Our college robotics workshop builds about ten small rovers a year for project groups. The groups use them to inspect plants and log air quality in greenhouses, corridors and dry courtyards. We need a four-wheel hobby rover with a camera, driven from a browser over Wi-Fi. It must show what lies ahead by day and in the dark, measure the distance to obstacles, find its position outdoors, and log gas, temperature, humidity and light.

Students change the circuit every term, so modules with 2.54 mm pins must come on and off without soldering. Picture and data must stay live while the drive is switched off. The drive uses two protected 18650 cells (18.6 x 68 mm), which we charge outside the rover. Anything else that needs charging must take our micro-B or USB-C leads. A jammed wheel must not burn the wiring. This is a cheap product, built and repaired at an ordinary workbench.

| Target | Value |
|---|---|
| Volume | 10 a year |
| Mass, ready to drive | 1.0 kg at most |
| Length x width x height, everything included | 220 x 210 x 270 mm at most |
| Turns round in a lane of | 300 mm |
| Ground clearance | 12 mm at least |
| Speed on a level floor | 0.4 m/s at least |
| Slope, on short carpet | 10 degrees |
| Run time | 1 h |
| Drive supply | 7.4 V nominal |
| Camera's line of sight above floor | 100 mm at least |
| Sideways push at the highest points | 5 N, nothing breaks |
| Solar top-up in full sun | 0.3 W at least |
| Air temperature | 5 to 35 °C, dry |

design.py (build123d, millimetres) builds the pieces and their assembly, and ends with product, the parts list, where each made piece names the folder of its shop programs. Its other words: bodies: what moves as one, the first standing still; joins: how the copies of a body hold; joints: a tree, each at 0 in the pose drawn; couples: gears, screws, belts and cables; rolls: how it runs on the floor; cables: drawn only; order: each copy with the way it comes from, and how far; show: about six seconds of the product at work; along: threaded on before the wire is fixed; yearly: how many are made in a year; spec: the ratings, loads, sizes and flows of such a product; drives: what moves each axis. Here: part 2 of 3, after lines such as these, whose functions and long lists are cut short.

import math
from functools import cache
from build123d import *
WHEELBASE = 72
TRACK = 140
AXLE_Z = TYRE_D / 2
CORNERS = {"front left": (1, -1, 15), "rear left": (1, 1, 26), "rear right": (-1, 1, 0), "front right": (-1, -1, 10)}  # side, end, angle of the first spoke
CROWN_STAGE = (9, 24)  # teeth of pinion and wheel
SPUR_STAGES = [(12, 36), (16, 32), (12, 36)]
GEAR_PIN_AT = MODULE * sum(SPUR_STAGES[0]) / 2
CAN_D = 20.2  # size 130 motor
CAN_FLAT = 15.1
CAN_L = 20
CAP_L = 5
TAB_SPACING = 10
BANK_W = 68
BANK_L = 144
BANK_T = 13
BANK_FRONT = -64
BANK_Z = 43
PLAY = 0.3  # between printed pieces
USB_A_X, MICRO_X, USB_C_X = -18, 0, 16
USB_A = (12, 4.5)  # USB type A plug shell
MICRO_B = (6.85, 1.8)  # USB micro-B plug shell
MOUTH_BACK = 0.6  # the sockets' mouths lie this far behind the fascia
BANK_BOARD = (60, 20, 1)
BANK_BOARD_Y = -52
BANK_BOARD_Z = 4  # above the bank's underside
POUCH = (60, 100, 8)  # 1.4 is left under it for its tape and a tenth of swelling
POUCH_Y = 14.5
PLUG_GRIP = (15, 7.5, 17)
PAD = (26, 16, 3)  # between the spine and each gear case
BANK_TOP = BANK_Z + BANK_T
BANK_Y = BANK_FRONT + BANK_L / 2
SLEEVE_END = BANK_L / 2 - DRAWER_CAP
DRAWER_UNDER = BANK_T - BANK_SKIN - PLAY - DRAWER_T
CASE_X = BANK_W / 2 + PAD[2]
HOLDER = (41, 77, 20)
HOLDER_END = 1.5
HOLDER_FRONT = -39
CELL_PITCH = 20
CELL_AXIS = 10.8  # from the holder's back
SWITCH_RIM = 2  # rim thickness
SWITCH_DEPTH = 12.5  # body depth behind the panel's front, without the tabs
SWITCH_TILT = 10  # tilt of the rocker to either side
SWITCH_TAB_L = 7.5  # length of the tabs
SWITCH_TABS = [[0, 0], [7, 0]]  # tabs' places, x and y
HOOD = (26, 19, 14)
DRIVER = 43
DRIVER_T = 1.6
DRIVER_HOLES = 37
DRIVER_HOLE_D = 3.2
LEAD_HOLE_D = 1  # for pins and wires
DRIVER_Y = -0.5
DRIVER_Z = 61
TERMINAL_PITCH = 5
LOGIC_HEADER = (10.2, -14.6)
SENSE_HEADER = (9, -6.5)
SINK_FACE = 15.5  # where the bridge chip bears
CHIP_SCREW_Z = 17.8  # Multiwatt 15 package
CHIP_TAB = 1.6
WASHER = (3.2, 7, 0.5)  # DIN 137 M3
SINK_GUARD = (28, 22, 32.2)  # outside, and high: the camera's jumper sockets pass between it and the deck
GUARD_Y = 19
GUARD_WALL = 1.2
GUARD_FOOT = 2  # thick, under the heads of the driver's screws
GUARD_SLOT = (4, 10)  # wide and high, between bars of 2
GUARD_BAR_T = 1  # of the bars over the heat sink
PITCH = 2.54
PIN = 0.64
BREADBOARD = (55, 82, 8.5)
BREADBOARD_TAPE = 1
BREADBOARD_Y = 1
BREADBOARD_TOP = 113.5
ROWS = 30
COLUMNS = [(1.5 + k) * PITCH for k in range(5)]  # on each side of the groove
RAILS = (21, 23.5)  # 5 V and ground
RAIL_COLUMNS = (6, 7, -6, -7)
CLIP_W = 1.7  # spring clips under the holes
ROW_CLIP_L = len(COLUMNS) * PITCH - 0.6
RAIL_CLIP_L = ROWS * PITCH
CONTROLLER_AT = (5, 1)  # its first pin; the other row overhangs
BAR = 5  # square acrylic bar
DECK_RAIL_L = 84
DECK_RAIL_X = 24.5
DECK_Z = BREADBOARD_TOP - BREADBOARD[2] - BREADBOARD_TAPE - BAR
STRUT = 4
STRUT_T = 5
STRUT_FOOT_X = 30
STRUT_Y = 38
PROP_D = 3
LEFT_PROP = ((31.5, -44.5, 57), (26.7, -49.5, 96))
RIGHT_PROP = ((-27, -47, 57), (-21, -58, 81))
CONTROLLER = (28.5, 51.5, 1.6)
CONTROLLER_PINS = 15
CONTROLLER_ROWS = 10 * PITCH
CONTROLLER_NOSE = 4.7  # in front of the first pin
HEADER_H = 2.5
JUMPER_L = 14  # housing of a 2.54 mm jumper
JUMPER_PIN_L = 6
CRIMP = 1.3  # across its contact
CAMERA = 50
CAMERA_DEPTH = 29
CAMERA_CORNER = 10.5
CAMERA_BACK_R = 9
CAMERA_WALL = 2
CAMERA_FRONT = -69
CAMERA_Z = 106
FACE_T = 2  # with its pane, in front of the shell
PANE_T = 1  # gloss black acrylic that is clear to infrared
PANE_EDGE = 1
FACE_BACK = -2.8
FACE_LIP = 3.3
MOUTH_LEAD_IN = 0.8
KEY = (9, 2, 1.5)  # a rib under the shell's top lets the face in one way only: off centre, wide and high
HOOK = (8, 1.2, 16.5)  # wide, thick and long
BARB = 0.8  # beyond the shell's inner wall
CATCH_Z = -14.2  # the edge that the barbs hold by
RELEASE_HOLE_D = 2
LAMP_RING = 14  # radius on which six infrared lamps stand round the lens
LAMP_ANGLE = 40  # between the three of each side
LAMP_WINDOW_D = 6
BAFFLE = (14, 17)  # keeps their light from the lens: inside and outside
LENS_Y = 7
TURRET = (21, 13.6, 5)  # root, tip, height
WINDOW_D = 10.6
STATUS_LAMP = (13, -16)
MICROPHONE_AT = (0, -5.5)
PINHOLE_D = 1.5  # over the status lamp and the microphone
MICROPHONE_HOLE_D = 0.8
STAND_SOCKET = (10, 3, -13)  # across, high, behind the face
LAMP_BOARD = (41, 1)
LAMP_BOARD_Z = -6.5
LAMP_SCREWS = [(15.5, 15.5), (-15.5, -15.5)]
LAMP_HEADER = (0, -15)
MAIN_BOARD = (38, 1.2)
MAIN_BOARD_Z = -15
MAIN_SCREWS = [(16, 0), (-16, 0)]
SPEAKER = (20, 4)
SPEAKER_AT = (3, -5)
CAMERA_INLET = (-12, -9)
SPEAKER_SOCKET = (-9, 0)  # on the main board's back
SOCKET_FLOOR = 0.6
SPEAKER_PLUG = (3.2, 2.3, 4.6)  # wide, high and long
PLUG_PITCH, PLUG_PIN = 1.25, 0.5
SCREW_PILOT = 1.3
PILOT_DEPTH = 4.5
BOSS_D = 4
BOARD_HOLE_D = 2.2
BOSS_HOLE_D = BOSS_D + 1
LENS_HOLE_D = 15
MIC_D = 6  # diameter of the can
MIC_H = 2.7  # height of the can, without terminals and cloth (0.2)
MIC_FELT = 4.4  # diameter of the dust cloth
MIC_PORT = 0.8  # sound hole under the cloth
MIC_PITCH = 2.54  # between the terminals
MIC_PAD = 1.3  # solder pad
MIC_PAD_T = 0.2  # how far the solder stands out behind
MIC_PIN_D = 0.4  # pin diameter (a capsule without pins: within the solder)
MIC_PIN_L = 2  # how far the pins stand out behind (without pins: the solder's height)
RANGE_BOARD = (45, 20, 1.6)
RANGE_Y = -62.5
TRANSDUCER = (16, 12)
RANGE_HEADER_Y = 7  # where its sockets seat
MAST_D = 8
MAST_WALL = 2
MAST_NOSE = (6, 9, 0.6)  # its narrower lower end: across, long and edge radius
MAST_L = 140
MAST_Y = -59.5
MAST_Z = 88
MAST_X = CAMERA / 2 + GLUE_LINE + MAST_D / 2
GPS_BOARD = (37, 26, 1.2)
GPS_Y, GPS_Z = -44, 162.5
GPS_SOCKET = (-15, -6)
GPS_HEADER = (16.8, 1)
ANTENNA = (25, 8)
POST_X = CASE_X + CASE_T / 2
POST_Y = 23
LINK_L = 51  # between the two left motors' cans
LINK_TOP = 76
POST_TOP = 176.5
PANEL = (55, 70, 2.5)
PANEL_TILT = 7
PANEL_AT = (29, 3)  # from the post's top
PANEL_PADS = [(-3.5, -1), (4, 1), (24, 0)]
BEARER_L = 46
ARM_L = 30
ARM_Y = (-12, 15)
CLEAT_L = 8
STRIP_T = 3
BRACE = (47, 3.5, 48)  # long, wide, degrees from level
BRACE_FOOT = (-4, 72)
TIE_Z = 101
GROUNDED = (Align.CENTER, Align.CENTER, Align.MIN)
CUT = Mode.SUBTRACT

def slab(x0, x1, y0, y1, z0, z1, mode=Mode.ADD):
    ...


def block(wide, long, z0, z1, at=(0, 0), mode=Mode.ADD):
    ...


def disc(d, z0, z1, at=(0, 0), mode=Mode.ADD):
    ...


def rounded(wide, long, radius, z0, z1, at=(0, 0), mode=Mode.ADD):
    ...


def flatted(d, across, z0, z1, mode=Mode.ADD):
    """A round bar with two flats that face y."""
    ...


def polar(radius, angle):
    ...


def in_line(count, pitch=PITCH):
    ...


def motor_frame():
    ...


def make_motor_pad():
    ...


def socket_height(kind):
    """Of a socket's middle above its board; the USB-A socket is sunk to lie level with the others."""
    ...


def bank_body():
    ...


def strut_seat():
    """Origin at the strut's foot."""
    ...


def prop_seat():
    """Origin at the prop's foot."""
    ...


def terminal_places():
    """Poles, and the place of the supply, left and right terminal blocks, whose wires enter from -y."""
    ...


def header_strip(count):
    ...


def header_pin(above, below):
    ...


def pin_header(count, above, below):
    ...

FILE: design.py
def make_sink_guard():
    """A slotted cage that keeps fingers off the heat sink; z = 0 on the board's top."""
    wide, long, high = SINK_GUARD
    slot, tall = GUARD_SLOT
    with BuildPart() as guard:
        rounded(wide, long, 2, 0, high, (0, GUARD_Y))
        block(DRIVER, 6, 0, GUARD_FOOT, (0, DRIVER_HOLES / 2))
        rounded(wide - 2 * GUARD_WALL, long - 2 * GUARD_WALL, 2 - GUARD_WALL, 0, high, (0, GUARD_Y), CUT)
        for x in in_line(4, slot + 2):
            block(2, long - 1, high - GUARD_BAR_T, high, (x, GUARD_Y))
        for x in in_line(2, DRIVER_HOLES):
            disc(DRIVER_HOLE_D, 0, GUARD_FOOT, (x, DRIVER_HOLES / 2), CUT)
        block(22, 4, 0, 6, (0, GUARD_Y - long / 2), CUT)  # over the chip's legs
        for z in (8, 20):
            for x in in_line(4, slot + 2):
                block(slot, 2 * long, z, z + tall, (x, GUARD_Y), CUT)
            for y in in_line(3, slot + 2):
                block(2 * wide, slot, z, z + tall, (0, GUARD_Y + y), CUT)
    return guard.part


def make_sink_washer():
    bore, outside, thick = WASHER
    with BuildPart() as washer:
        disc(outside, 0, thick)
        disc(bore, 0, thick, mode=CUT)
    return washer.part


# ---------------------------------------------------------------- clear frame


def square_bar(long):
    with BuildPart() as bar:
        block(BAR, BAR, 0, long)
    return bar.part


def make_deck_rail():
    return square_bar(DECK_RAIL_L)


def make_motor_link():
    return square_bar(LINK_L)


def make_panel_bearer():
    return square_bar(BEARER_L)


def make_panel_arm():
    return square_bar(ARM_L)


def make_post():
    with BuildPart() as post:
        block(BAR, BAR, 0, POST_TOP - LINK_TOP + 1)
        split(bisect_by=Plane(Location((0, 0, POST_TOP - LINK_TOP), (0, PANEL_TILT, 0))), keep=Keep.BOTTOM)
    return post.part


def flat_strip(points, thick):
    with BuildPart() as strip:
        with BuildSketch():
            Polygon(*points, align=None)
        extrude(amount=thick)
    return strip.part


def strut_outline():
    lean, high = DECK_RAIL_X - STRUT_FOOT_X, DECK_Z - BANK_TOP
    return [(-STRUT / 2, 0), (STRUT / 2, 0), (lean + STRUT / 2, high), (lean - STRUT / 2, high)]


def strip_outline(long, wide):
    return [(0, -wide / 2), (long, -wide / 2), (long, wide / 2), (0, wide / 2)]


def tie_outline():
    return strip_outline(POST_X - DECK_RAIL_X - BAR, STRIP_T)


def cleat_outline():
    drop = BAR / 2 * math.tan(math.radians(PANEL_TILT))
    return [(-BAR / 2, -CLEAT_L), (BAR / 2, -CLEAT_L), (BAR / 2, -drop), (-BAR / 2, drop)]


def make_deck_strut():
    return flat_strip(strut_outline(), STRUT_T)


def make_post_brace():
    return flat_strip(strip_outline(*BRACE[:2]), STRIP_T)


def make_post_tie():
    return flat_strip(tie_outline(), STRIP_T)


def make_post_cleat():
    return flat_strip(cleat_outline(), STRIP_T)


def prop_length(ends):
    return round(math.dist(*ends))


def prop(ends):
    with BuildPart() as rod:
        disc(PROP_D, 0, prop_length(ends))
    return rod.part


def make_left_prop():
    return prop(LEFT_PROP)


def make_right_prop():
    return prop(RIGHT_PROP)


def make_mast():
    with BuildPart() as mast:
        disc(MAST_NOSE[0], 0, MAST_NOSE[1])
        fillet(mast.edges().sort_by(Axis.Z)[0], MAST_NOSE[2])
        disc(MAST_D, MAST_NOSE[1], MAST_L)
        disc(MAST_D - 2 * MAST_WALL, 0, MAST_L, mode=CUT)
    return mast.part


# ---------------------------------------------------------------- breadboard and what plugs into it: z = 0 on its top


def row_y(row):
    return (row - (ROWS - 1) / 2) * PITCH


def column_x(column):
    """Columns count from the groove, + on the left; 6 and 7 are the rails."""
    return math.copysign([*COLUMNS, *RAILS][abs(column) - 1], column)


def row_clip_places():
    return [Pos(column_x(column), row_y(row)) for column in (3, -3) for row in range(ROWS)]


def rail_clip_places():
    return [Location((column_x(column), 0, 0), 90) for column in RAIL_COLUMNS]


def make_breadboard():
    wide, long, high = BREADBOARD
    holes = [(way * x, row_y(row)) for way in (1, -1) for row in range(ROWS) for x in COLUMNS + list(RAILS) * (row % 6 != 5)]
    with BuildPart() as body:
        rounded(wide, long, 0.8, 0, -high)
        block(2.4, long, 0, -2, mode=CUT)
        for y in in_line(3, 27):  # dovetails that join boards side by side
            block(2, 3.6, -2.5, -high, (wide / 2, y), CUT)
            block(2, 3.4, -2.7, -high, (-wide / 2, y))
        for length, places in ((ROW_CLIP_L, row_clip_places()), (RAIL_CLIP_L, rail_clip_places())):
            with Locations(*places):
                block(length, CLIP_W, -high, -1.5, mode=CUT)
        with Locations(*holes):
            block(1, 1, 0, -2, mode=CUT)
    return body.part


def spring_clip(length):
    high, gap = BREADBOARD[2], PIN - 0.06
    with BuildPart() as clip:
        block(length, CLIP_W, -high, 0.3 - high)
        block(length, gap + 0.5, -high, -1.8)
        block(length, gap, 0.3 - high, 0, mode=CUT)
    return clip.part


def make_row_clip():
    return spring_clip(ROW_CLIP_L)


def make_rail_clip():
    return spring_clip(RAIL_CLIP_L)


def make_breadboard_tape():
    with BuildPart() as tape:
        rounded(*BREADBOARD[:2], 0.8, -BREADBOARD[2], -BREADBOARD[2] - BREADBOARD_TAPE)
    return tape.part


def controller_pin_places():
    """From the controller's origin, between its first two pins: the row in the breadboard, then the one that overhangs."""
    return [(x, k * PITCH) for x in in_line(2, CONTROLLER_ROWS) for k in range(CONTROLLER_PINS)]


def make_controller_pin():
    return header_pin(CONTROLLER[2] + 1, JUMPER_PIN_L)


def make_controller_board():
    wide, long, thick = CONTROLLER
    top, middle = HEADER_H + thick, long / 2 - CONTROLLER_NOSE
    with BuildPart() as board:
        rounded(wide, long, 2, HEADER_H, top, (0, middle))
        with Locations((0, middle)):
            with GridLocations(wide - 5, long - 4, 2, 2):
                disc(2.2, 0, top, mode=CUT)
        with Locations(*controller_pin_places()):
            block(HEADER_H, PITCH - 0.3, 0, HEADER_H + 0.1)
            block(PIN, PIN, 0, top, mode=CUT)
        block(18, 25.5, top, top + 0.8, (0, 12.75 - CONTROLLER_NOSE))  # radio module with its printed aerial
        block(5, 5, top, top + 0.9, (-3, 33))  # USB bridge
        block(6.5, 3.5, top, top + 1.6, (3.5, 26))  # 3.3 V regulator
        for x in in_line(2, 15):  # reset and boot buttons
            block(3, 4, top, top + 1.5, (x, long - CONTROLLER_NOSE - 4))
            disc(1.8, top, top + 2.2, (x, long - CONTROLLER_NOSE - 4))
    return board.part


def make_controller_shield():
    top = HEADER_H + CONTROLLER[2] + 0.8
    with BuildPart() as shield:
        rounded(16, 17.6, 0.5, top, top + 2.3, (0, 11))
    return shield.part


def module_board(wide, long, pins):
    """A plug-in module that lies flat, toward -x from its row of pins."""
    top = HEADER_H + 1.6
    with BuildPart() as module:
        rounded(wide, long, 1, HEADER_H, top, (1.3 - wide / 2, 0))
        with GridLocations(1, long - 5, 1, 2):
            disc(3, 0, top, (4 - wide, 0), CUT)
        with Locations(Rot(0, 0, 90)):
            add(pin_header(pins, 2.4, JUMPER_PIN_L))
        block(4, 4, top, top + 1, (-6, 0))
    return module.part


def make_inertial_sensor():
    return module_board(16, 21, 8)


def make_gas_sensor():
    return module_board(32, 20, 4)


def make_gas_sensor_can():
    top = HEADER_H + 1.6
    with BuildPart() as can:
        disc(17, top, top + 5, (-18, 0))
        with Locations((-18, 0, top + 5)):
            Cone(7.5, 6, 7, align=GROUNDED)
        fillet(can.edges().sort_by(Axis.Z)[-1], 2)
    return can.part


def make_humidity_sensor():
    with BuildPart() as sensor:
        block(5.5, 12, 2, 17.5)
        with Locations(*[(2.75, y, z) for y in in_line(4, 2.6) for z in (6, 9, 12, 15)]):
            Box(2, 1.5, 1.8, mode=CUT)
        with GridLocations(1, PITCH, 1, 4):
            block(0.4, PIN, -JUMPER_PIN_L, 2)
    return sensor.part


def make_light_sensor():
    with BuildPart() as sensor:
        flatted(5, 4.3, 8, 10)
        with GridLocations(1, PITCH, 1, 2):
            disc(PIN, -JUMPER_PIN_L, 8)
    return sensor.part


def make_axial_part():
    span = 3 * PITCH
    with BuildPart() as part:
        with Locations(Location((0, 0, 1.2), (90, 0, 0))):
            Cylinder(1.1, 5)
            Cylinder(0.25, span)
        with GridLocations(1, span, 1, 2):
            disc(PIN, -JUMPER_PIN_L, 1.5)
    return part.part


def make_upright_resistor():
    with BuildPart() as resistor:
        disc(2.2, 1, 7, (0, PITCH / 2))
        with GridLocations(1, PITCH, 1, 2):
            disc(PIN, -JUMPER_PIN_L, 8.5)
        block(0.4, PITCH, 8, 8.4)
    return resistor.part


def make_jumper_housing():
    with BuildPart() as housing:
        block(PITCH - 0.06, PITCH - 0.06, 0, JUMPER_L)
        block(CRIMP, CRIMP, 0.5, JUMPER_L, mode=CUT)
        block(1, 1, 0, 0.5, mode=CUT)
        block(0.6, 1.5, 5, 9, (PITCH / 2, 0), CUT)  # latch window
    return housing.part


def make_jumper_pin():
    with BuildPart() as pin:
        block(CRIMP, CRIMP, 0.5, JUMPER_L)
        block(PIN, PIN, -JUMPER_PIN_L, 0.5)
    return pin.part


def make_jumper_socket():
    with BuildPart() as contact:
        block(CRIMP, CRIMP, 0.5, JUMPER_L)
        block(PIN - 0.02, PIN - 0.02, 0, JUMPER_PIN_L + 0.5, mode=CUT)
    return contact.part


# ---------------------------------------------------------------- camera


def camera_section(inset, z0, z1, mode=Mode.ADD):
    rounded(CAMERA - 2 * inset, CAMERA - 2 * inset, CAMERA_CORNER - inset, z0, z1, mode=mode)


@cache
def camera_body(inset=0.0):
    with BuildPart() as body:
        camera_section(inset, -FACE_T, inset - CAMERA_DEPTH)
        fillet(body.faces().sort_by(Axis.Z)[0].edges(), CAMERA_BACK_R - inset)
    return body.part


def make_camera_shell():
    floor, wall, hook_end = CAMERA_WALL - CAMERA_DEPTH, CAMERA / 2 - CAMERA_WALL, -FACE_T - HOOK[2]
    across, high, behind = STAND_SOCKET
    with BuildPart() as shell:
        add(camera_body())
        with Locations(Location((0, -CAMERA / 2, behind), (90, 0, 0))):  # socket of the table stand
            disc(across, -1, high)
            disc(across - 4, 0, high, mode=CUT)
        add(camera_body(CAMERA_WALL), mode=CUT)
        chamfer(shell.faces().sort_by(Axis.Z)[-1].inner_wires()[0].edges(), MOUTH_LEAD_IN)
        block(KEY[1], 2 * KEY[2], -FACE_T - MOUTH_LEAD_IN, -FACE_T - 2 * FACE_LIP, (KEY[0], wall))
        with PolarLocations(0, 4):  # pockets for the face's barbs
            slab(wall - 1, wall + BARB + PLAY, -HOOK[0] / 2 - 0.5, HOOK[0] / 2 + 0.5, hook_end - 0.5, CATCH_Z, CUT)
        with Locations(Location((0, 0, CATCH_Z - 0.7), (90, 0, 0))):  # for a pin on each latch: on top, and in the stand's socket
            Cylinder(RELEASE_HOLE_D / 2, CAMERA, mode=CUT)
        block(2 * CAMERA_WALL, 5, -FACE_T, -FACE_T - 1, (-CAMERA / 2, 10), CUT)  # notch to prise the face off
        disc(SPEAKER[0] + 2.6, floor - 0.5, floor + 2, SPEAKER_AT)
        disc(SPEAKER[0] + 2 * PLAY, floor, floor + 2, SPEAKER_AT, CUT)
        with Locations((SPEAKER_AT[0], SPEAKER_AT[1] - 3)):  # sound holes
            with GridLocations(3, 3, 4, 3):
                disc(1.5, -CAMERA_DEPTH, floor, mode=CUT)
        rounded(2 * PITCH + 1.2, PITCH + 1.2, 0.6, -CAMERA_DEPTH, floor + 1, CAMERA_INLET, CUT)  # for the supply's two sockets
    return shell.part


def face_pilots():
    return [(*at, LAMP_BOARD_Z + LAMP_BOARD[1]) for at in LAMP_SCREWS] + [(*at, MAIN_BOARD_Z) for at in MAIN_SCREWS]


def lamp_places(side):
    """The low, middle and high infrared lamp of one side."""
    return [(side * x, LENS_Y + y) for x, y in (polar(LAMP_RING, math.radians(angle)) for angle in in_line(3, LAMP_ANGLE))]


def face_hook(behind, ramp):
    """A spring arm whose lead-in runs to its tip; the barb's crest lies so far behind the catch, and its holding side rises by ramp."""
    wide, thick, long = HOOK
    lip, crest, end = CAMERA / 2 - CAMERA_WALL - PLAY, CAMERA / 2 - CAMERA_WALL + BARB, -FACE_T - long
    with BuildPart() as hook:
        with BuildSketch(Plane.XZ):
            Polygon((lip - thick, -FACE_T), (lip - thick, end), (lip - thick + 0.5, end), (crest, CATCH_Z - 0.9), (crest, CATCH_Z - behind),
                    (lip, CATCH_Z - behind + ramp), (lip, -FACE_T), align=None)
        extrude(amount=wide / 2, both=True)
    return hook.part


def make_camera_face():
    root, tip, high = TURRET
    ramped, latch = face_hook(0.5, 0.65), face_hook(PLAY, 0)
    lip_end, board = -FACE_T - FACE_LIP, LAMP_BOARD_Z + LAMP_BOARD[1]
    with BuildPart() as face:
        camera_section(0, -PANE_T, -FACE_T)
        camera_section(CAMERA_WALL + PLAY, -FACE_T, lip_end)
        camera_section(CAMERA_WALL + PLAY + HOOK[1], FACE_BACK, lip_end, CUT)
        with PolarLocations(CAMERA / 2, 4):
            block(10, HOOK[0] + 2, FACE_BACK, lip_end, mode=CUT)
        block(KEY[1] + 1, 2 * (KEY[2] + 0.5), -FACE_T, lip_end, (KEY[0], CAMERA / 2 - CAMERA_WALL), CUT)
        with PolarLocations(0, 2):  # the hooks at the sides draw it home
            add(ramped)
        with PolarLocations(0, 2, 90):  # the latches above and below let go only when pins press both
            add(latch)
        with Locations(*lamp_places(1), *lamp_places(-1)):
            disc(LAMP_WINDOW_D, FACE_BACK, -PANE_T, mode=CUT)
        with BuildSketch(Plane.XZ.offset(-LENS_Y)):  # lens turret, which stands through the pane
            with BuildLine():
                RadiusArc((root / 2, 0), (tip / 2 + 0.4, high - 1.6), 3.8)
                Polyline((tip / 2 + 0.4, high - 1.6), (tip / 2, high - 1.4), (tip / 2, high - 0.4), (tip / 2 - 0.4, high), (0, high), (0, -PANE_T), (root / 2, -PANE_T), (root / 2, 0))
            make_face()
        revolve(axis=Axis((0, LENS_Y, 0), (0, 0, 1)))
        disc(BAFFLE[1], FACE_BACK, board, (0, LENS_Y))
        disc(BAFFLE[0], board, -PANE_T - 0.5, (0, LENS_Y), CUT)
        disc(WINDOW_D + 2 * PLAY, high - 1.2, high, (0, LENS_Y), CUT)
        disc(WINDOW_D - 1.6, -FACE_T, high, (0, LENS_Y), CUT)
        with Locations(STATUS_LAMP, MICROPHONE_AT):
            disc(PINHOLE_D, FACE_BACK, -PANE_T, mode=CUT)
        disc(MIC_D + 2 * PLAY, FACE_BACK, board + MIC_H + 0.2 + PLAY, MICROPHONE_AT, CUT)
        for x, y, seat in face_pilots():  # bosses
            disc(BOSS_D, FACE_BACK, seat, (x, y))
            disc(SCREW_PILOT, seat, seat + PILOT_DEPTH, (x, y), CUT)
    return face.part


def make_camera_pane():
    with BuildPart() as pane:
        camera_section(0, 0, -FACE_T)
        fillet(pane.faces().sort_by(Axis.Z)[-1].edges(), PANE_EDGE)
        split(bisect_by=Plane.XY.offset(-PANE_T))
        disc(TURRET[0] + PLAY, -PANE_T, 0, (0, LENS_Y), CUT)
        with Locations(STATUS_LAMP, MICROPHONE_AT):
            disc(PINHOLE_D, -PANE_T, 0, mode=CUT)
    return pane.part


def make_lens_window():
    with BuildPart() as window:
        disc(WINDOW_D, 0, 0.7)
    return window.part


def make_lamp_board():
    side, thick = LAMP_BOARD
    with BuildPart() as board:
        rounded(side, side, 7, 0, thick)
        disc(LENS_HOLE_D, 0, thick, (0, LENS_Y), CUT)
        for places, d in ((LAMP_SCREWS, BOARD_HOLE_D), (MAIN_SCREWS, BOSS_HOLE_D), ([(LAMP_HEADER[0] + x, LAMP_HEADER[1]) for x in in_line(4)], LEAD_HOLE_D)):
            with Locations(*places):
                disc(d, 0, thick, mode=CUT)
        for x in in_line(2, MIC_PITCH):
            disc(MICROPHONE_HOLE_D, 0, thick, (MICROPHONE_AT[0] + x, MICROPHONE_AT[1]), CUT)
    return board.part


def make_lamp_header():
    return header_strip(4)


def make_lamp_pin():
    return header_pin(5, 2)


def make_mic_can():
    with BuildPart() as can:
        Cylinder(MIC_D / 2, MIC_H, align=(Align.CENTER, Align.CENTER, Align.MIN))
        fillet(can.edges().group_by(Axis.Z)[-1], 0.25)
        fillet(can.edges().group_by(Axis.Z)[0], 0.15)  # the edge is rolled over the board
        Cylinder(MIC_D / 2 - 0.6, 0.2, align=(Align.CENTER, Align.CENTER, Align.MIN), mode=Mode.SUBTRACT)
        with Locations((0, 0, 0.2)):
            Cylinder(MIC_D / 2 - 0.2, MIC_H - 0.4, align=(Align.CENTER, Align.CENTER, Align.MIN), mode=Mode.SUBTRACT)
        with Locations((0, 0, MIC_H)):
            Cylinder(MIC_PORT / 2, 1, mode=Mode.SUBTRACT)
    return can.part


def make_mic_cloth():
    with BuildPart() as cloth:
        with Locations((0, 0, MIC_H)):
            Cylinder(MIC_FELT / 2, 0.2, align=(Align.CENTER, Align.CENTER, Align.MIN))
    return cloth.part


def make_mic_board():
    with BuildPart() as board:
        with Locations((0, 0, 0.2)):
            Cylinder(MIC_D / 2 - 0.2, 0.4, align=(Align.CENTER, Align.CENTER, Align.MIN))
    return board.part


def make_mic_terminals():
    with BuildPart() as terminals:
        with Locations((-MIC_PITCH / 2, 0, 0.2), (MIC_PITCH / 2, 0, 0.2)):
            Cylinder(MIC_PAD / 2, MIC_PAD_T + 0.2, align=(Align.CENTER, Align.CENTER, Align.MAX))
            Cylinder(MIC_PIN_D / 2, MIC_PIN_L + 0.2, align=(Align.CENTER, Align.CENTER, Align.MAX))
        with Locations((MIC_PITCH / 2, 0, 0.2)):  # the track that joins ground to the can
            Box(MIC_D / 2 - 0.6 - MIC_PITCH / 2, MIC_PAD / 2, 0.05, align=(Align.MIN, Align.CENTER, Align.MAX))
    return terminals.part


def make_camera_board():
    """z = 0 on its front."""
    side, thick = MAIN_BOARD
    socket = LAMP_BOARD_Z - HEADER_H - MAIN_BOARD_Z
    with BuildPart() as board:
        rounded(side, side, 5, 0, -thick)
        with Locations(*MAIN_SCREWS):
            disc(2.2, 0, -thick, mode=CUT)
        block(6, 6, 0, 0.8, (0, LENS_Y))  # image sensor
        block(4 * PITCH, HEADER_H, 0, socket, LAMP_HEADER)
        with Locations(*[(LAMP_HEADER[0] + x, LAMP_HEADER[1]) for x in in_line(4)]):
            block(PIN, PIN, 0.5, socket, mode=CUT)
        block(10, 10, -thick, -thick - 1, (0, 8))  # processor
        block(12, 12, -thick, -thick - 1.8, (3, -9))  # radio
        wide, high = SPEAKER_PLUG[:2]
        block(wide + 1.2, high + 1.2, -thick, -thick - 3.4, SPEAKER_SOCKET)
        block(wide + 0.2, high + 0.2, -thick - SOCKET_FLOOR, -thick - 3.4, SPEAKER_SOCKET, CUT)
        for x in in_line(2, PLUG_PITCH):
            block(PLUG_PIN, PLUG_PIN, -thick, -thick - 3, (SPEAKER_SOCKET[0] + x, SPEAKER_SOCKET[1]))
        with Locations(Location((*CAMERA_INLET, -thick), (180, 0, 0))):
            add(pin_header(2, JUMPER_PIN_L, thick))
    return board.part


def make_lens_holder():
    with BuildPart() as holder:
        block(17, 17, 0, 4)  # with the switched infrared filter
        block(10, 10, 0, 3, mode=CUT)
        disc(14, 4, 9)
        disc(12, 4, 9, mode=CUT)  # M12 x 0.5 lens mount
        disc(7, 0, 4, mode=CUT)
    return holder.part


def make_lens():
    with BuildPart() as lens:
        disc(12, 4.5, 11)
        disc(13, 11, 13)
        disc(8, 13, 17)
        fillet(lens.edges().sort_by(Axis.Z)[-1], 1.5)
    return lens.part


def make_speaker_plug():
    """z = 0 on its socket's floor."""
    wide, high, long = SPEAKER_PLUG
    with BuildPart() as housing:
        block(wide, high, 0, -long)
        with GridLocations(PLUG_PITCH, 1, 2, 1):
            block(PLUG_PIN - 0.02, PLUG_PIN - 0.02, 0, -3, mode=CUT)
    return housing.part


def make_speaker():
    with BuildPart() as speaker:
        disc(SPEAKER[0], 0, 2.2)
        disc(SPEAKER[0] - 3, 0, 0.8, mode=CUT)
        disc(11, 2.2, SPEAKER[1])
    return speaker.part


# ---------------------------------------------------------------- range sensor and GPS: z = 0 on the board's face


def make_range_board():
    wide, high, thick = RANGE_BOARD
    with BuildPart() as board:
        block(wide, high, 0, -thick)
        with GridLocations(wide - 3.6, high - 3.6, 2, 2):
            disc(2, 0, -thick, mode=CUT)
        for x, y in ((-14, 0), (14, 0), (0, -4)):  # chips
            block(4 + 5 * (x == 0), 9 - 5 * (x == 0), -thick, -thick - 1.5, (x, y))
        with Locations(Location((0, RANGE_HEADER_Y - HEADER_H, -thick - PITCH / 2), (-90, 0, 0))):
            add(pin_header(4, JUMPER_PIN_L, 1))
        block(4 * PITCH, HEADER_H, -thick, -thick - 0.5, (0, RANGE_HEADER_Y - HEADER_H / 2))
    return board.part


def make_transducer():
    d, long = TRANSDUCER
    with BuildPart() as can:
        disc(d, 0, long)
        fillet(can.edges().sort_by(Axis.Z)[-1], 0.6)
        disc(d - 3, 2, long, mode=CUT)
        with Locations((0, 0, 2)):
            Cone(1, 3.5, 6, align=GROUNDED)  # sound cone
    return can.part


def make_transducer_mesh():
    d, long = TRANSDUCER
    with BuildPart() as mesh:
        with BuildSketch(Plane.XY.offset(long - 1)):
            Circle((d - 3) / 2)
            with Locations(*[(x, y) for x in in_line(11, 1.1) for y in in_line(11, 1.1) if math.hypot(x, y) < 5.8]):
                Rectangle(0.6, 0.6, mode=CUT)
        extrude(amount=0.3)
    return mesh.part


def make_crystal():
    with BuildPart() as crystal:
        rounded(10, 3.8, 1.8, 0, 3.5)
        fillet(crystal.faces().sort_by(Axis.Z)[-1].edges(), 0.5)
    return crystal.part


def make_gps_board():
    wide, high, thick = GPS_BOARD
    with BuildPart() as board:
        block(wide, high, 0, -thick)
        with GridLocations(wide - 5, high - 5.5, 2, 2):
            disc(3.2, 0, -thick, mode=CUT)
        disc(4, 0, -thick, (2.8 - wide / 2, 1.3), CUT)
        with Locations(*[(GPS_HEADER[0], GPS_HEADER[1] + y) for y in in_line(4)]):
            block(PIN, PIN, 0, -thick, mode=CUT)
    return board.part


def make_gps_receiver():
    with BuildPart() as receiver:
        block(12.2, 16, 0, 0.8)
        rounded(11, 14.6, 0.6, 0.8, 2.4)
        with GridLocations(12.6, 1.25, 2, 12):  # solder joints
            block(1.4, 0.7, 0, 0.6)
    return receiver.part


def make_gps_chips():
    with BuildPart() as chips:
        block(4, 3.6, 0, 1.5, (-3, 10.6))  # memory
        block(1.7, 3, 0, 1.2, (11.5, -1.2))  # regulator
        for y in in_line(4, 0.9):  # their legs
            block(6.4, 0.4, 0, 0.6, (-3, 10.6 + y))
        for y in in_line(3, 0.95):
            block(3, 0.4, 0, 0.6, (11.5, y - 1.2))
        for at in ((11, 4.2), (11, 6), (-10, 8.5), (-10, 10.6), (-10.5, -3), (-10.5, -5), (9.5, -5)):
            block(2, 1.2, 0, 0.7, at)
        with Locations(Location((*GPS_HEADER, -GPS_BOARD[2]), (180, 0, 90))):
            add(pin_header(4, JUMPER_PIN_L, GPS_BOARD[2] + 1.2))
    return chips.part


def make_gps_capacitor():
    with BuildPart() as capacitor:
        block(3.4, 2.6, 0, 1.9, (4.2, 11))
    return capacitor.part


def make_gps_backup_cell():
    with BuildPart() as cell:
        disc(4.8, 0, 2, (10.4, 10))
        chamfer(cell.edges().sort_by(Axis.Z)[-1], 0.4)
        slab(7.4, 11.4, 9.2, 10.8, 2, 2.2)  # solder tab
        slab(7.4, 7.6, 9.2, 10.8, 0, 2)
    return cell.part


def make_gps_aerial_plug():
    with BuildPart() as plug:  # U.FL
        block(3, 3, 0, 0.6)
        disc(2.6, 0.6, 2.5)
        slab(-0.8, 0.8, 0, 4, 1, 2.5)
    return plug.part


def make_gps_antenna():
    side, high = ANTENNA
    with BuildPart() as antenna:
        rounded(side - 3, side - 3, 1, 0, high - 5)
        block(side, side, high - 5, high - 4)
        rounded(side - 0.4, side - 0.4, 3, high - 4, high)
        disc(2.5, high, high + 0.5, (0, 2))
    return antenna.part


# ---------------------------------------------------------------- solar panel: z = 0 on its back


def make_panel():
    with BuildPart() as panel:
        rounded(*PANEL[:2], 2, 0, PANEL[2])
        fillet(panel.faces().sort_by(Axis.Z)[-1].edges(), 1)
        add(make_panel_cells(), mode=CUT)
        slab(PANEL_PADS[1][0] + 2, PANEL_PADS[2][0] - 2, -0.5, 1.5, 0, -0.2)  # strip between the two plus pads
    return panel.part


def make_panel_cells():
    with BuildPart() as cells:
        with GridLocations(1, 5.9, 1, 11):
            block(PANEL[0] - 6, 5.2, PANEL[2] - 0.3, PANEL[2])
    return cells.part


def make_panel_pad():
    with BuildPart() as pad:
        disc(3.5, 0, -0.4)
    return pad.part


# ---------------------------------------------------------------- places

UP, DOWN, FRONT, REAR, LEFT, RIGHT = (0, 0, 1), (0, 0, -1), (0, -1, 0), (0, 1, 0), (1, 0, 0), (-1, 0, 0)
SIDES = (1, -1)


def frame(origin, z_dir, x_dir=None):
    return Plane(origin, x_dir=x_dir, z_dir=z_dir).location


def along(ends):
    return frame(ends[0], Vector(ends[1]) - Vector(ends[0]))


THIRD_RATIO = -SPUR_STAGES[2][1] / SPUR_STAGES[2][0]
IDLER_RATIO = -SPUR_STAGES[1][1] / SPUR_STAGES[1][0]
CROWN_RATIO = -SPUR_STAGES[0][1] / SPUR_STAGES[0][0]
ROTOR_RATIO = -CROWN_STAGE[1] / CROWN_STAGE[0]

cases = [frame((side * CASE_X, end * WHEELBASE / 2, AXLE_Z), (side, 0, 0), UP) for side, end, _ in CORNERS.values()]
motors = [case * motor_frame() for case in cases]
spins = [spin for _, _, spin in CORNERS.values()]
outputs = [case * Rot(0, 0, spin) for case, spin in zip(cases, spins)]
thirds = [case * Location((GEAR_PIN_AT, 0, 0), spin * THIRD_RATIO) for case, spin in zip(cases, spins)]
idlers = [case * Rot(0, 0, spin * THIRD_RATIO * IDLER_RATIO) for case, spin in zip(cases, spins)]
crowns = [case * Location((GEAR_PIN_AT, 0, 0), spin * THIRD_RATIO * IDLER_RATIO * CROWN_RATIO) for case, spin in zip(cases, spins)]
rotors = [motor * Rot(0, 0, spin * THIRD_RATIO * IDLER_RATIO * CROWN_RATIO * ROTOR_RATIO) for motor, spin in zip(motors, spins)]
wheels = [output * Pos(0, 0, TRACK / 2 - CASE_X) for output in outputs]
pads = [frame((side * BANK_W / 2, end * WHEELBASE / 2, BANK_Z + PAD[1] / 2), (side, 0, 0), (0, side, 0)) for side, end, _ in CORNERS.values()]

bank = Pos(0, BANK_Y, BANK_Z)
bank_board = Pos(0, BANK_BOARD_Y, BANK_Z + BANK_BOARD_Z)
pouch = Pos(0, POUCH_Y, BANK_Z + DRAWER_UNDER - POUCH[2])
SOCKET_Z = BANK_Z + BANK_BOARD_Z + BANK_BOARD[2]
sockets = [Pos(x, BANK_FRONT + MOUTH_BACK, SOCKET_Z) for x in (USB_A_X, MICRO_X, USB_C_X)]
usb_a_plug = frame((USB_A_X, BANK_FRONT, SOCKET_Z + socket_height(USB_A)), REAR, RIGHT)
HOLDER_Y = HOLDER_FRONT + HOLDER[1] / 2
holder = Location((0, HOLDER_Y, BANK_Z), (0, 180, 0))
holder_end = lambda side, end: frame((side * CELL_PITCH / 2, HOLDER_Y + end * (HOLDER[1] / 2 - HOLDER_END), BANK_Z - CELL_AXIS), (0, -end, 0), LEFT)
switch = frame((0, BANK_Y + SLEEVE_END - 1, BANK_Z - HOOD[1] / 2), REAR, LEFT)
rocker_pivot = switch * Pos(0, 0, SWITCH_RIM / 2)
rocker_on = rocker_pivot * Rot(0, 2 * SWITCH_TILT, 0) * Pos(0, 0, -SWITCH_RIM / 2)
driver = Pos(0, DRIVER_Y, DRIVER_Z)
terminals = [driver * place for _, place in terminal_places()]
clamps = [driver * place * Pos(x, 0) for poles, place in terminal_places() for x in in_line(poles, TERMINAL_PITCH)]
sink_washer = driver * frame((0, SINK_FACE - CHIP_TAB, DRIVER_T + CHIP_SCREW_Z), FRONT)
logic_header = driver * Pos(*LOGIC_HEADER, DRIVER_T)
sense_header = driver * Pos(*SENSE_HEADER, DRIVER_T)

strut_feet = [Location((side * STRUT_FOOT_X, end * STRUT_Y, BANK_TOP), 90 - 90 * side) for side, end, _ in CORNERS.values()]
struts = [foot * frame((0, STRUT_T / 2, 0), FRONT, LEFT) for foot in strut_feet]
rails = [frame((side * DECK_RAIL_X, -DECK_RAIL_L / 2, DECK_Z + BAR / 2), REAR, LEFT) for side in SIDES]
breadboard = Pos(0, BREADBOARD_Y, BREADBOARD_TOP)
hole = lambda column, row: breadboard * Pos(column_x(column), row_y(row))
controller = hole(*CONTROLLER_AT) * Pos(CONTROLLER_ROWS / 2, 0)
controller_socket = controller * Location((0, CONTROLLER[1] - CONTROLLER_NOSE + 0.5, HEADER_H + CONTROLLER[2]), 180)

micro_plug = controller_socket * frame((0, -1.2, socket_height(MICRO_B)), REAR, RIGHT)

camera = frame((0, CAMERA_FRONT, CAMERA_Z), FRONT, LEFT)
camera_board = camera * Pos(0, 0, MAIN_BOARD_Z)
speaker_plug = camera_board * Pos(*SPEAKER_SOCKET, -MAIN_BOARD[1] - SOCKET_FLOOR)
lamp_board = camera * Pos(0, 0, LAMP_BOARD_Z)
microphone = lamp_board * Pos(*MICROPHONE_AT, LAMP_BOARD[1])
lamp_header = lamp_board * Location((*LAMP_HEADER, 0), (180, 0, 0))
CAMERA_TOP = CAMERA_Z + CAMERA / 2
range_board = frame((0, RANGE_Y, CAMERA_TOP + RANGE_BOARD[1] / 2), FRONT, LEFT)
mast = Pos(MAST_X, MAST_Y, MAST_Z)
gps = frame((MAST_X + MAST_D / 2 + GPS_BOARD[2], GPS_Y, GPS_Z), LEFT, REAR)

link = frame((POST_X, -LINK_L / 2, LINK_TOP - BAR / 2), REAR, LEFT)
post = Pos(POST_X, POST_Y, LINK_TOP)
post_top = Location((POST_X, POST_Y, POST_TOP), (0, PANEL_TILT, 0))
bearer = post_top * frame((0, -BEARER_L / 2, BAR / 2), REAR, LEFT)
arms = [post_top * frame((BAR / 2, y, BAR / 2), LEFT, REAR) for y in ARM_Y]
panel = post_top * Pos(*PANEL_AT, BAR)
cleat = frame((POST_X, POST_Y - BAR / 2, POST_TOP), FRONT, LEFT)
brace = frame((POST_X + BAR / 2, *BRACE_FOOT), LEFT, REAR) * Rot(0, 0, BRACE[2])
tie = Pos(DECK_RAIL_X + BAR / 2, POST_Y, TIE_Z - STRIP_T / 2)

# The USB lead is wound once round the rover, and tacked at four points so that it can't sag on to a tyre
LEAD_D = 3.2
TACKS = {"rear left": (54, 48, 73), "rear right": (-55, 47, 74), "front right": (-53, -49, 75), "link": (56, -7, 72)}
LEAD_WAY = [(-16, -102, 58), (-11, -98, 76), (-5, -92, 84), (13, -85, 89), (33, -75, 92), (46, -63, 89), (55, -49, 82), (60, -34, 74), (61, -13, 69), (61, 13, 68),
            (60, 33, 70), TACKS["rear left"], (38, 66, 81), (0, 76, 86), (-38, 66, 80), TACKS["rear right"], (-61, 26, 73), (-61, -28, 73), TACKS["front right"],
            (-27, -65, 76), (0, -68, 77), (23, -64, 74), (42, -58, 72), (55, -47, 70), (58, -28, 70), TACKS["link"], (59, 22, 75), (53, 50, 85), (40, 66, 98), (29, 60, 114)]


# ---------------------------------------------------------------- hot-melt fillets, laid where they lie


def glue_run(start, stop, first, last):
    """A run of glue with round ends, which tapers from one radius to the other."""
    long = math.dist(start, stop)
    lean = math.asin((first - last) / long)
    near, far = Vector(*polar(first, lean)), Vector(0, long) + Vector(*polar(last, lean))
    with BuildPart() as run:
        with BuildSketch(Plane.XZ):
            with BuildLine():
                TangentArc((0, -first), near, tangent=(1, 0))
                Line(near, far)
                TangentArc((0, long + last), far, tangent=(1, 0))
                Line((0, long + last), (0, -first))
            make_face()
        revolve(axis=Axis.Z)
    return along((start, stop)) * Rot(0, 0, 25) * run.part


def hot_melt(runs, *against):
    """Runs of glue, less the pieces that they wet."""
    with BuildPart() as glue:
        for run in runs:
            add(glue_run(*run))
        for piece in against:
            add(piece, mode=CUT)
    return max(glue.solids(), key=lambda solid: solid.volume)


def motor_outside(k):
    with BuildPart() as motor:
        flatted(CAN_D, CAN_FLAT, 0, -CAN_L - CAP_L)
    return motors[k] * motor.part


def mast_outside():
    with BuildPart() as rod:
        disc(MAST_D, 0, MAST_L)
    return mast * rod.part


def lead_at(tack):
    """The lead's way through a tack, flared at both ends."""
    k = LEAD_WAY.index(TACKS[tack])
    before, at, after = (Vector(p) for p in LEAD_WAY[k - 1:k + 2])
    with BuildPart() as lead:
        Cone(LEAD_D / 2 + 0.05, LEAD_D / 2 + 1, 6, align=GROUNDED)
        mirror(about=Plane.XY)
    return frame(at, (at - before).normalized() + (after - at).normalized()) * lead.part


def lead_glue(corner):
    k, at = list(CORNERS).index(corner), Vector(TACKS[corner])
    axis = Vector(motors[k].position.X, motors[k].position.Y, at.Z - 1)
    foot = axis + (at - axis).normalized() * (CAN_D / 2 - 1)
    return hot_melt([(tuple(foot), tuple(at), 3.4, 3)], motor_outside(k), lead_at(corner))


def make_rear_left_lead_glue():
    return lead_glue("rear left")


def make_rear_right_lead_glue():
    return lead_glue("rear right")


def make_front_right_lead_glue():
    return lead_glue("front right")


def strut_at(height):
    return (DECK_RAIL_X - STRUT_FOOT_X) * height / (DECK_Z - BANK_TOP), 0, height


def on_prop(ends, distance):
    return tuple((along(ends) * Pos(0, 0, distance)).position)


@cache
def make_strut_foot_glue():
    home = strut_feet[0].inverse()
    groove = [(BANK_W / 2 - STRUT_FOOT_X - 0.7, y, -0.4) for y in in_line(2, PAD[0] - 8.4)]
    beside = bank * bank_body(), struts[0] * make_deck_strut(), pads[0] * make_motor_pad(), along(LEFT_PROP) * prop_seat(), along(LEFT_PROP) * prop(LEFT_PROP)
    dowels = Pos(0, 0, -1.5) * Box(PAD[0], PAD[0], BANK_T, align=(Align.CENTER, Align.CENTER, Align.MAX))
    return hot_melt([(strut_at(-1), strut_at(4), 5.2, 3.6), (*groove, 1.7, 1.7)], *[home * piece for piece in beside], strut_seat(), dowels)


def make_pad_glue():
    """Fills the groove between a pad and the spine's lower edge, so that the joint is as high as the spine."""
    groove = [(x, 0.6 - PAD[1] / 2, -0.5) for x in in_line(2, PAD[0] - 7)]
    return hot_melt([(*groove, 1.6, 1.6)], make_motor_pad(), pads[0].inverse() * bank * bank_body())


def make_strut_head_glue():
    home, top = strut_feet[0].inverse(), DECK_Z - BANK_TOP
    return hot_melt([(strut_at(top), strut_at(top - 4), 4, 3.5)], home * struts[0] * make_deck_strut(), home * rails[0] * make_deck_rail())


def prop_foot_glue(ends, k):
    beside = struts[k] * make_deck_strut(), strut_feet[k] * make_strut_foot_glue(), strut_feet[k] * strut_seat(), pads[k] * make_motor_pad()
    dowels = Pos(0, 0, BANK_TOP - 1.4) * Box(BANK_L, BANK_L, BANK_T, align=(Align.CENTER, Align.CENTER, Align.MAX))
    return hot_melt([(on_prop(ends, -2), on_prop(ends, 4), 5, 1.8)], dowels, along(ends) * prop(ends), along(ends) * prop_seat(), bank * bank_body(), *beside)


def prop_head_glue(ends):
    long = math.dist(*ends)
    return hot_melt([(on_prop(ends, long), on_prop(ends, long - 6), 2.9, 1.8)], along(ends) * prop(ends), camera * camera_body())


def make_left_prop_foot_glue():
    return prop_foot_glue(LEFT_PROP, 0)


def make_right_prop_foot_glue():
    return prop_foot_glue(RIGHT_PROP, 3)


def make_left_prop_head_glue():
    return prop_head_glue(LEFT_PROP)


def make_right_prop_head_glue():
    return prop_head_glue(RIGHT_PROP)


def make_driver_glue():
    with BuildPart() as dab:
        Cone(4, 2.8, DRIVER_Z - BANK_TOP, align=GROUNDED)
        disc(3.1, 0, DRIVER_Z - BANK_TOP + DRIVER_T)
    return dab.part


def make_link_glue():
    x, z, reach = POST_X + 0.6, LINK_TOP - BAR / 2, LINK_L / 2
    runs = [((x + 0.6, 1 - reach, z + 1.5), (x, 14 - reach, z), 5.4, 3.7),
            ((x + 1.2, BRACE_FOOT[0], z), (x, POST_Y - 8, z), 4.9, 3.8),
            ((x, POST_Y - 0.5, LINK_TOP - 1), (POST_X + 0.2, POST_Y, LINK_TOP + 5), 6.2, 4),
            ((x + 2, TACKS["link"][1], z), TACKS["link"], 3.8, 3)]
    return hot_melt(runs, link * make_motor_link(), post * make_post(), brace * make_post_brace(), motor_outside(0), motor_outside(1), lead_at("link"))


def make_brace_head_glue():
    x = POST_X + BAR / 2 + 0.7
    return hot_melt([((x, POST_Y + 3.6, TIE_Z + 4), (x, POST_Y + 1, TIE_Z - 2), 3.3, 2.7)], post * make_post(), brace * make_post_brace())


def make_post_head_glue():
    run = [tuple((post_top * Pos(0.4, y, 0.5)).position) for y in (2.5, 18)]
    knee = [tuple((post_top * Pos(*at)).position) for at in ((2, 1.2, -4), (9, 2.5, 3.6))]
    under_panel = panel * Box(*PANEL[:2], 10, align=GROUNDED)
    return hot_melt([(*run, 3.8, 3.2), (*knee, 3, 3.4)], post * make_post(), cleat * make_post_cleat(), bearer * make_panel_bearer(), arms[1] * make_panel_arm(), under_panel)


def make_mast_glue():
    run = [(CAMERA / 2 + 0.2, MAST_Y + 0.3, z) for z in (CAMERA_TOP - 10, MAST_Z + 12)]
    return hot_melt([(*run, 5.6, 5)], mast_outside(), camera * camera_body())


def make_range_glue():
    run = [(x, RANGE_Y + RANGE_BOARD[2] + 0.6, CAMERA_TOP - 1.2) for x in in_line(2, RANGE_BOARD[0] - 6)]
    return hot_melt([(*run, 2.8, 2.8)], camera * camera_body(), range_board * Box(*RANGE_BOARD, align=(Align.CENTER, Align.CENTER, Align.MAX)))


def make_gps_glue():
    run = [(MAST_X + MAST_D / 2 - 1, MAST_Y + 4.5, GPS_Z + z) for z in in_line(2, GPS_BOARD[1] - 10)]
    return hot_melt([(*run, 3.3, 3)], mast_outside(), gps * Pos(0, 0, -GPS_BOARD[2]) * Box(*GPS_BOARD[:2], 5, align=GROUNDED))


def make_antenna_glue():
    with BuildPart() as collar:
        Cone(MAST_D / 2 + 0.6, MAST_D / 2 + 3, 5, align=(Align.CENTER, Align.CENTER, Align.MAX))
        disc(MAST_D, 0, -5, mode=CUT)
    return collar.part


def make_camera_glue():
    run = [(CAMERA / 2 - 3.5, CAMERA_FRONT + CAMERA_DEPTH - 0.6, BREADBOARD_TOP - z) for z in (5.5, 2)]
    return hot_melt([(*run, 3.4, 2.8)], camera * camera_body(), breadboard * Pos(0, 0, -10) * Box(*BREADBOARD[:2], 30))


# ---------------------------------------------------------------- wiring

WIRE_D = 1.3  # 26 AWG jumper
POWER_D = 1.8  # 22 AWG
RED, BLACK, WHITE, GREY, BROWN = "#c8281e plastic", "#141414 plastic", "#e6e6e0 plastic", "#9a9ea0 plastic", "#7a4426 plastic"
ORANGE, YELLOW, GREEN, BLUE, PURPLE = "#ee8a1e plastic", "#e8d020 plastic", "#14905a plastic", "#3a62c8 plastic", "#8468c8 plastic"
plugs, jumper_sockets, cables = [], [], []
corner_sides = [side for side, _, _ in CORNERS.values()]


def end(place, way=UP):
    """A cable's end, and the way it leaves."""
    return tuple(place.position), tuple((place * Pos(*way)).position - place.position)


def plug(column, row):
    """A jumper's plug in the breadboard."""
    plugs.append((column, row))
    return end(hole(column, row) * Pos(0, 0, JUMPER_L))


def socket(place, on):
    jumper_sockets.append((place, on))
    return end(place * Pos(0, 0, JUMPER_L))


under_pin = lambda pin: socket(controller * Location((CONTROLLER_ROWS / 2, (pin - 1) * PITCH, 0), (180, 0, 0)), f"Controller pin-{CONTROLLER_PINS + pin}")
range_pin = lambda k: socket(range_board * Location((in_line(4)[k], RANGE_HEADER_Y, -RANGE_BOARD[2] - PITCH / 2), (-90, 0, -90)), "Range board-1")
gps_pin = lambda k: socket(gps * Location((GPS_HEADER[0], GPS_HEADER[1] + in_line(4)[k], -GPS_BOARD[2] - HEADER_H), (180, 0, 0)), "GPS chips-1")
logic_pin = lambda k: socket(logic_header * Location((in_line(6)[k], 0, HEADER_H), -90), f"Logic pin-{k + 1}")
sense_pin = lambda k: socket(sense_header * Location((in_line(2)[k], 0, HEADER_H), -90), f"Sense pin-{k + 1}")
pole = lambda block, x, y=0: end(terminals[block] * Pos(x * TERMINAL_PITCH + y, -1.5, 3.5), FRONT)
camera_pin = lambda k: socket(camera_board * Location((CAMERA_INLET[0] + in_line(2)[k], CAMERA_INLET[1], -MAIN_BOARD[1] - HEADER_H), (180, 0, 90)), "Camera board-1")
tab = lambda k, y, way: (end(motors[k] * Pos(-y * corner_sides[k] * TAB_SPACING / 2, CAN_FLAT / 2 + 2, -CAN_L - 2))[0], way)
front_tab, rear_tab = (lambda k, way: tab(k, -1, way)), (lambda k, way: tab(k, 1, way))
switch_tab = lambda k, way: (end(switch * Pos(*SWITCH_TABS[k], -SWITCH_DEPTH - SWITCH_TAB_L))[0], way)
panel_pad = lambda k, way: (end(panel * Pos(*PANEL_PADS[k], -0.7))[0], way)


def wire(finish, start, via, stop, d=WIRE_D):
    points = [Vector(p) for p in (start[0], *via, stop[0])]
    bends = [(b - a).normalized() + (c - b).normalized() for a, b, c in zip(points, points[1:], points[2:])]
    ways = [Vector(start[1]), *bends, -Vector(stop[1])]
    cables.append({"d": d, "finish": finish, "through": [["frame", [round(v, 2) for v in p], [round(v, 3) for v in way.normalized()]] for p, way in zip(points, ways)]})


def link_wire(finish, a, b):
    """A jumper that arches from one plug in the breadboard to another."""
    a, b = plug(*a), plug(*b)
    span = Vector(b[0]) - Vector(a[0])
    wire(finish, a, [Vector(a[0]) + span / 2 + Vector(0, 0, min(span.length / 2, 6 + span.length / 6))], b)


# Motor rail: two protected 18650 cells, 7.4 V, through the main switch and a 2.6 A resettable fuse against shorts to the L298N, by 22 AWG leads.
#   A channel takes 0.5 A running, 0.8 A at rated torque, up to 1.2 A for the seconds of a turn on the spot, and 1.4 A stalled (1.6 A on full cells).
#   Each has a resettable fuse of its own beside the bridge, which holds 1.1 A cold and 0.8 A warm: it lets the rover turn and climb,
#   and ends a long overload as the bridge heats it. It may not trip on a stall, so the controller reads each channel's current
#   over a 0.2 ohm resistor at the bridge's sense pin, and cuts a channel that stays over 0.8 A for 5 s. The switch cuts all four drives.
#   Channel A feeds the two right motors and channel B the two left ones. Red goes to every motor's front tab, so a side's two wheels turn alike.
#   The driver's own 78M05 gives its logic 5 V; its ground is joined to the breadboard's. Its enables are pulled low while the controller starts.
#   The controller ramps the speed at 0.25 g at most, or the rover would rear on a slope. The cells are taken out to be charged.
# Logic rail: the power bank, 5.2 V, 1.2 A behind a resettable fuse, by the USB lead to the controller, whose VIN pin feeds the breadboard's 5 V rail:
#   controller 0.15 A, camera 0.5 A, gas sensor 0.15 A, GPS 0.05 A. The panel adds up to 0.09 A to that rail through a Schottky diode.
#   A bought bank gives 2 A and switches itself off; this one is off when its lead is pulled
# Sensor rail: the controller's regulator, 3.3 V, 0.5 A: range, inertial, humidity and light sensors.
# Signals: GPIO 23, 22, 21, 19, 18, 2 by the ribbon to ENA, IN1 to IN4, ENB; 33 trigger, 25 echo; 17, 16 GPS; 4, 5 inertial;
#   15 humidity, on the pin's own pull-up; 34 gas and 26 gas alarm, each divided down to 3.3 V; 35 light; 36 and 39 the channels' currents.
#   The camera sends its video by Wi-Fi. There are no brakes and no encoders.

wire("#a89c62 plastic", end(usb_a_plug * Pos(0, 0, -PLUG_GRIP[2] - 10), DOWN), LEAD_WAY, end(micro_plug * Pos(0, 0, -23), DOWN), LEAD_D)

# Cells and switch; their leads climb the spine's right side, clear of the drawer
wire(RED, end(holder_end(1, 1) * Pos(0, 0, -HOLDER_END - 0.5), (-0.2, 0, -1)), [], switch_tab(1, (0.3, -1, -0.1)), POWER_D)
wire(RED, switch_tab(0, (-1, -1, -1)), [(-9, 46, 27), (-22, 50, 28), (-36, 56, 39), (-37, 56, 57), (-22, 48, 67), (-17, 30, 74), (-17, 10, 86), (-10, -16, 91), (-8, -29, 82), (-11, -28, 70)],
     pole(0, -1), POWER_D)
wire(WHITE, end(holder_end(-1, 1) * Pos(0, 0, -HOLDER_END - 0.2), (-0.6, 0, -1)),
     [(-20, 48, 35), (-36, 53, 42), (-35, 52, 58), (-23, 46, 65), (-20, 28, 77), (-16, 8, 90), (-7, -15, 92), (-4, -29, 83), (-6, -27, 70)], pole(0, 0, -0.4), POWER_D)
wire(BLACK, pole(0, 0, 0.7), [(-4, -30, 72), (-14, -30, 88), (-30, -24, 96), (-35, -14, 120), (-31, -7, 134)], plug(-7, 13))

# Motors
wire(BLACK, rear_tab(0, UP), [(40, -26, 87), (46, -13, 91), (51, -4, 89), (55, 4, 83), (48, 11, 80), (37, 17, 81), (33, 30, 82)], rear_tab(1, (-1, -1, 0.3)), POWER_D)
wire(RED, front_tab(0, UP), [(34, -38, 87), (33, -24, 86), (35, 0, 80), (35, 18, 77)], front_tab(1, FRONT), POWER_D)
wire(BLACK, pole(1, -0.5), [(30, -12, 67), (35, -22, 72)], rear_tab(0, (0, 1, -1)), POWER_D)
wire(RED, pole(1, 0.5), [(30, 2, 66), (34, 20, 69)], front_tab(1, (0, -1, -1)), POWER_D)
wire(BLACK, rear_tab(3, (1, 1, 0)), [(-27, -28, 77), (-21, -40, 73), (-18, -46, 65), (-16, -40, 59), (-21, -29, 64), (-28, -17, 68)], pole(2, 0.5), POWER_D)
wire(RED, pole(2, -0.5), [(-30, 2, 66), (-34, 20, 69)], front_tab(2, (0, -1, -1)), POWER_D)
wire(BLACK, rear_tab(3, REAR), [(-37, -12, 77), (-35, 12, 80), (-33, 30, 82)], rear_tab(2, (1, -1, 0.3)), POWER_D)
wire(RED, front_tab(3, DOWN), [(-34, -35, 70), (-34, -12, 71), (-37, 14, 75)], front_tab(2, FRONT), POWER_D)

# Ribbon from the controller, round the deck's rear left corner, to the driver
for k, (colour, row) in enumerate(zip((BROWN, RED, ORANGE, YELLOW, GREEN, BLUE), (1, 2, 5, 6, 7, 12))):
    out, x = in_line(6, WIRE_D)[k], LOGIC_HEADER[0] + in_line(6)[k]
    wire(colour, plug(3, row), [(13 - out / 2, row_y(row) + 3, 134), (24 - out, max(-5, row_y(row) + 8), 133 + out / 3), (33 - out / 2, 13, 129 + out),
                                (38, 27 + out * 0.7, 121 + out * 0.7), (38, 33 + out, 107), (37, 24 + out / 2, 93 - out), (33, 5, 92 - out),
                                (31, -10, 93 - out), (x + 11, -22, 94 - out), (x + 1, -18, 88 - out / 2)], logic_pin(k))

# The channels' currents, under the ribbon to the controller
wire(GREY, sense_pin(0), [(13, -9, 86), (23.2, -13, 86), (30.2, -21.2, 88.5), (33, -31, 94)], under_pin(2))
wire(WHITE, sense_pin(1), [(15, -8.5, 83), (24, -12, 84), (31.5, -20, 87.5), (34.5, -27.5, 94)], under_pin(3))

# Range sensor: it stands upside down, so from -x its pins are ground, echo, trigger and plus. Red is its ground and orange its 3.3 V
wire(RED, range_pin(0), [(-4, -58, 175), (-3, -49, 191), (-2, -31, 201), (0, -11, 193), (0, -6, 161)], plug(1, 14))
wire(WHITE, range_pin(1), [(1, -57, 172), (7, -52, 182), (16, -42, 187), (28, -27, 185), (38, -17, 172), (45, -15, 151),
                           (47, -18, 125), (49, -17, 102), (48, -21, 92), (41, -18, 89)], under_pin(8))
wire(PURPLE, range_pin(2), [(2, -59, 172), (7, -54, 183), (16, -43, 189), (28, -27, 187), (39, -16, 173), (46, -14, 151),
                            (49, -16, 125), (50, -16, 102), (50, -19, 91), (42, -20, 88)], under_pin(7))
wire(ORANGE, range_pin(3), [(3, -55, 172), (0, -44, 185), (-6, -18, 179), (-2, 2, 158)], plug(1, 15))

# GPS, with links from the rear rows to the controller and the rails
for k, (colour, row) in enumerate(zip((GREEN, BLACK, GREY, BLUE), (24, 26, 27, 28))):
    wire(colour, gps_pin(k), [(9, -21, 161 + 2 * k), (11, -6 + 2 * k, 159 + k), (10, 3 + 4 * k, 149 + k), (10, 19 + 3 * k, 139 + k)], plug(4, row))
wire("#b8bcb8 plastic", end(gps * Pos(GPS_SOCKET[0], GPS_SOCKET[1] + 4, 1.7), REAR), [(37, -60, 171), (37, -55, 184), (36, -50, 198), (34, -50, 216)],
     ((MAST_X + 3, MAST_Y + 8, MAST_Z + MAST_L), DOWN), 1.2)
for colour, a, b in [(BLACK, (2, 24), (-7, 20)), (PURPLE, (1, 26), (2, 10)), (BLUE, (2, 27), (3, 9)), (WHITE, (1, 28), (-6, 19))]:
    link_wire(colour, a, b)

# Supplies and small sensors on the breadboard
for colour, a, b in [(BLACK, (3, 14), (-7, 12)), (PURPLE, (3, 15), (-1, 15)), (RED, (-3, 15), (3, 19)),
                     (BLUE, (4, 20), (2, 13)), (GREY, (4, 22), (-7, 18)), (GREEN, (-1, 19), (-7, 21))]:
    link_wire(colour, a, b)
wire(YELLOW, plug(-2, 0), [(-9, -30, 150), (-8, -18, 164), (-8, -8, 152)], plug(-2, 15))
wire(GREEN, plug(-1, 1), [(-4, -28, 152), (-4, -15, 162), (-6, 2, 152), (-17, -4, 140)], plug(-7, 9))
wire(BLUE, plug(-2, 2), [(-5, -40, 148), (0, -48, 167), (2, -34, 178), (12, 2, 186), (14, 20, 183), (13, 22, 164), (12, 16, 144), (7, -1, 137)], plug(2, 11))
wire(PURPLE, plug(-1, 3), [(-2, -28, 152), (1, -18, 168), (3, -9, 156)], plug(1, 8))
wire(BLACK, plug(-2, 27), [(2, 44, 139), (16, 62, 132), (12, 70, 138), (0, 54, 148), (-6, 22, 149), (-18, 8, 140)], plug(-7, 16))
wire(WHITE, plug(-1, 28), [(6, 46, 135), (20, 60, 126), (18, 70, 133), (2, 54, 147), (-8, 28, 146), (-19, 15, 138)], plug(-6, 20))
wire(ORANGE, under_pin(9), [(40, -8, 91), (38, 8, 95), (35, 30, 99), (37, 47, 108), (32, 58, 124), (16, 58, 137), (0, 40, 139)], plug(-2, 26))
wire(BLACK, under_pin(4), [(38, -30, 91), (28, -31, 84), (0, -26, 96), (-28, -8, 94), (-36, 8, 112), (-30, 16, 136), (-14, 21, 138)], plug(-3, 22))
wire(GREY, under_pin(5), [(38, -28, 90), (28, -29, 82), (0, -24, 94), (-28, -12, 94), (-36, -2, 112), (-30, 2, 135), (-15, 5, 137)], plug(-3, 16))
wire(GREEN, under_pin(CONTROLLER_PINS), [(37, -2, 91), (26, -4, 86), (0, -4, 95), (-28, -6, 96), (-35, -6, 116), (-30, -4, 134)], plug(-6, 13))
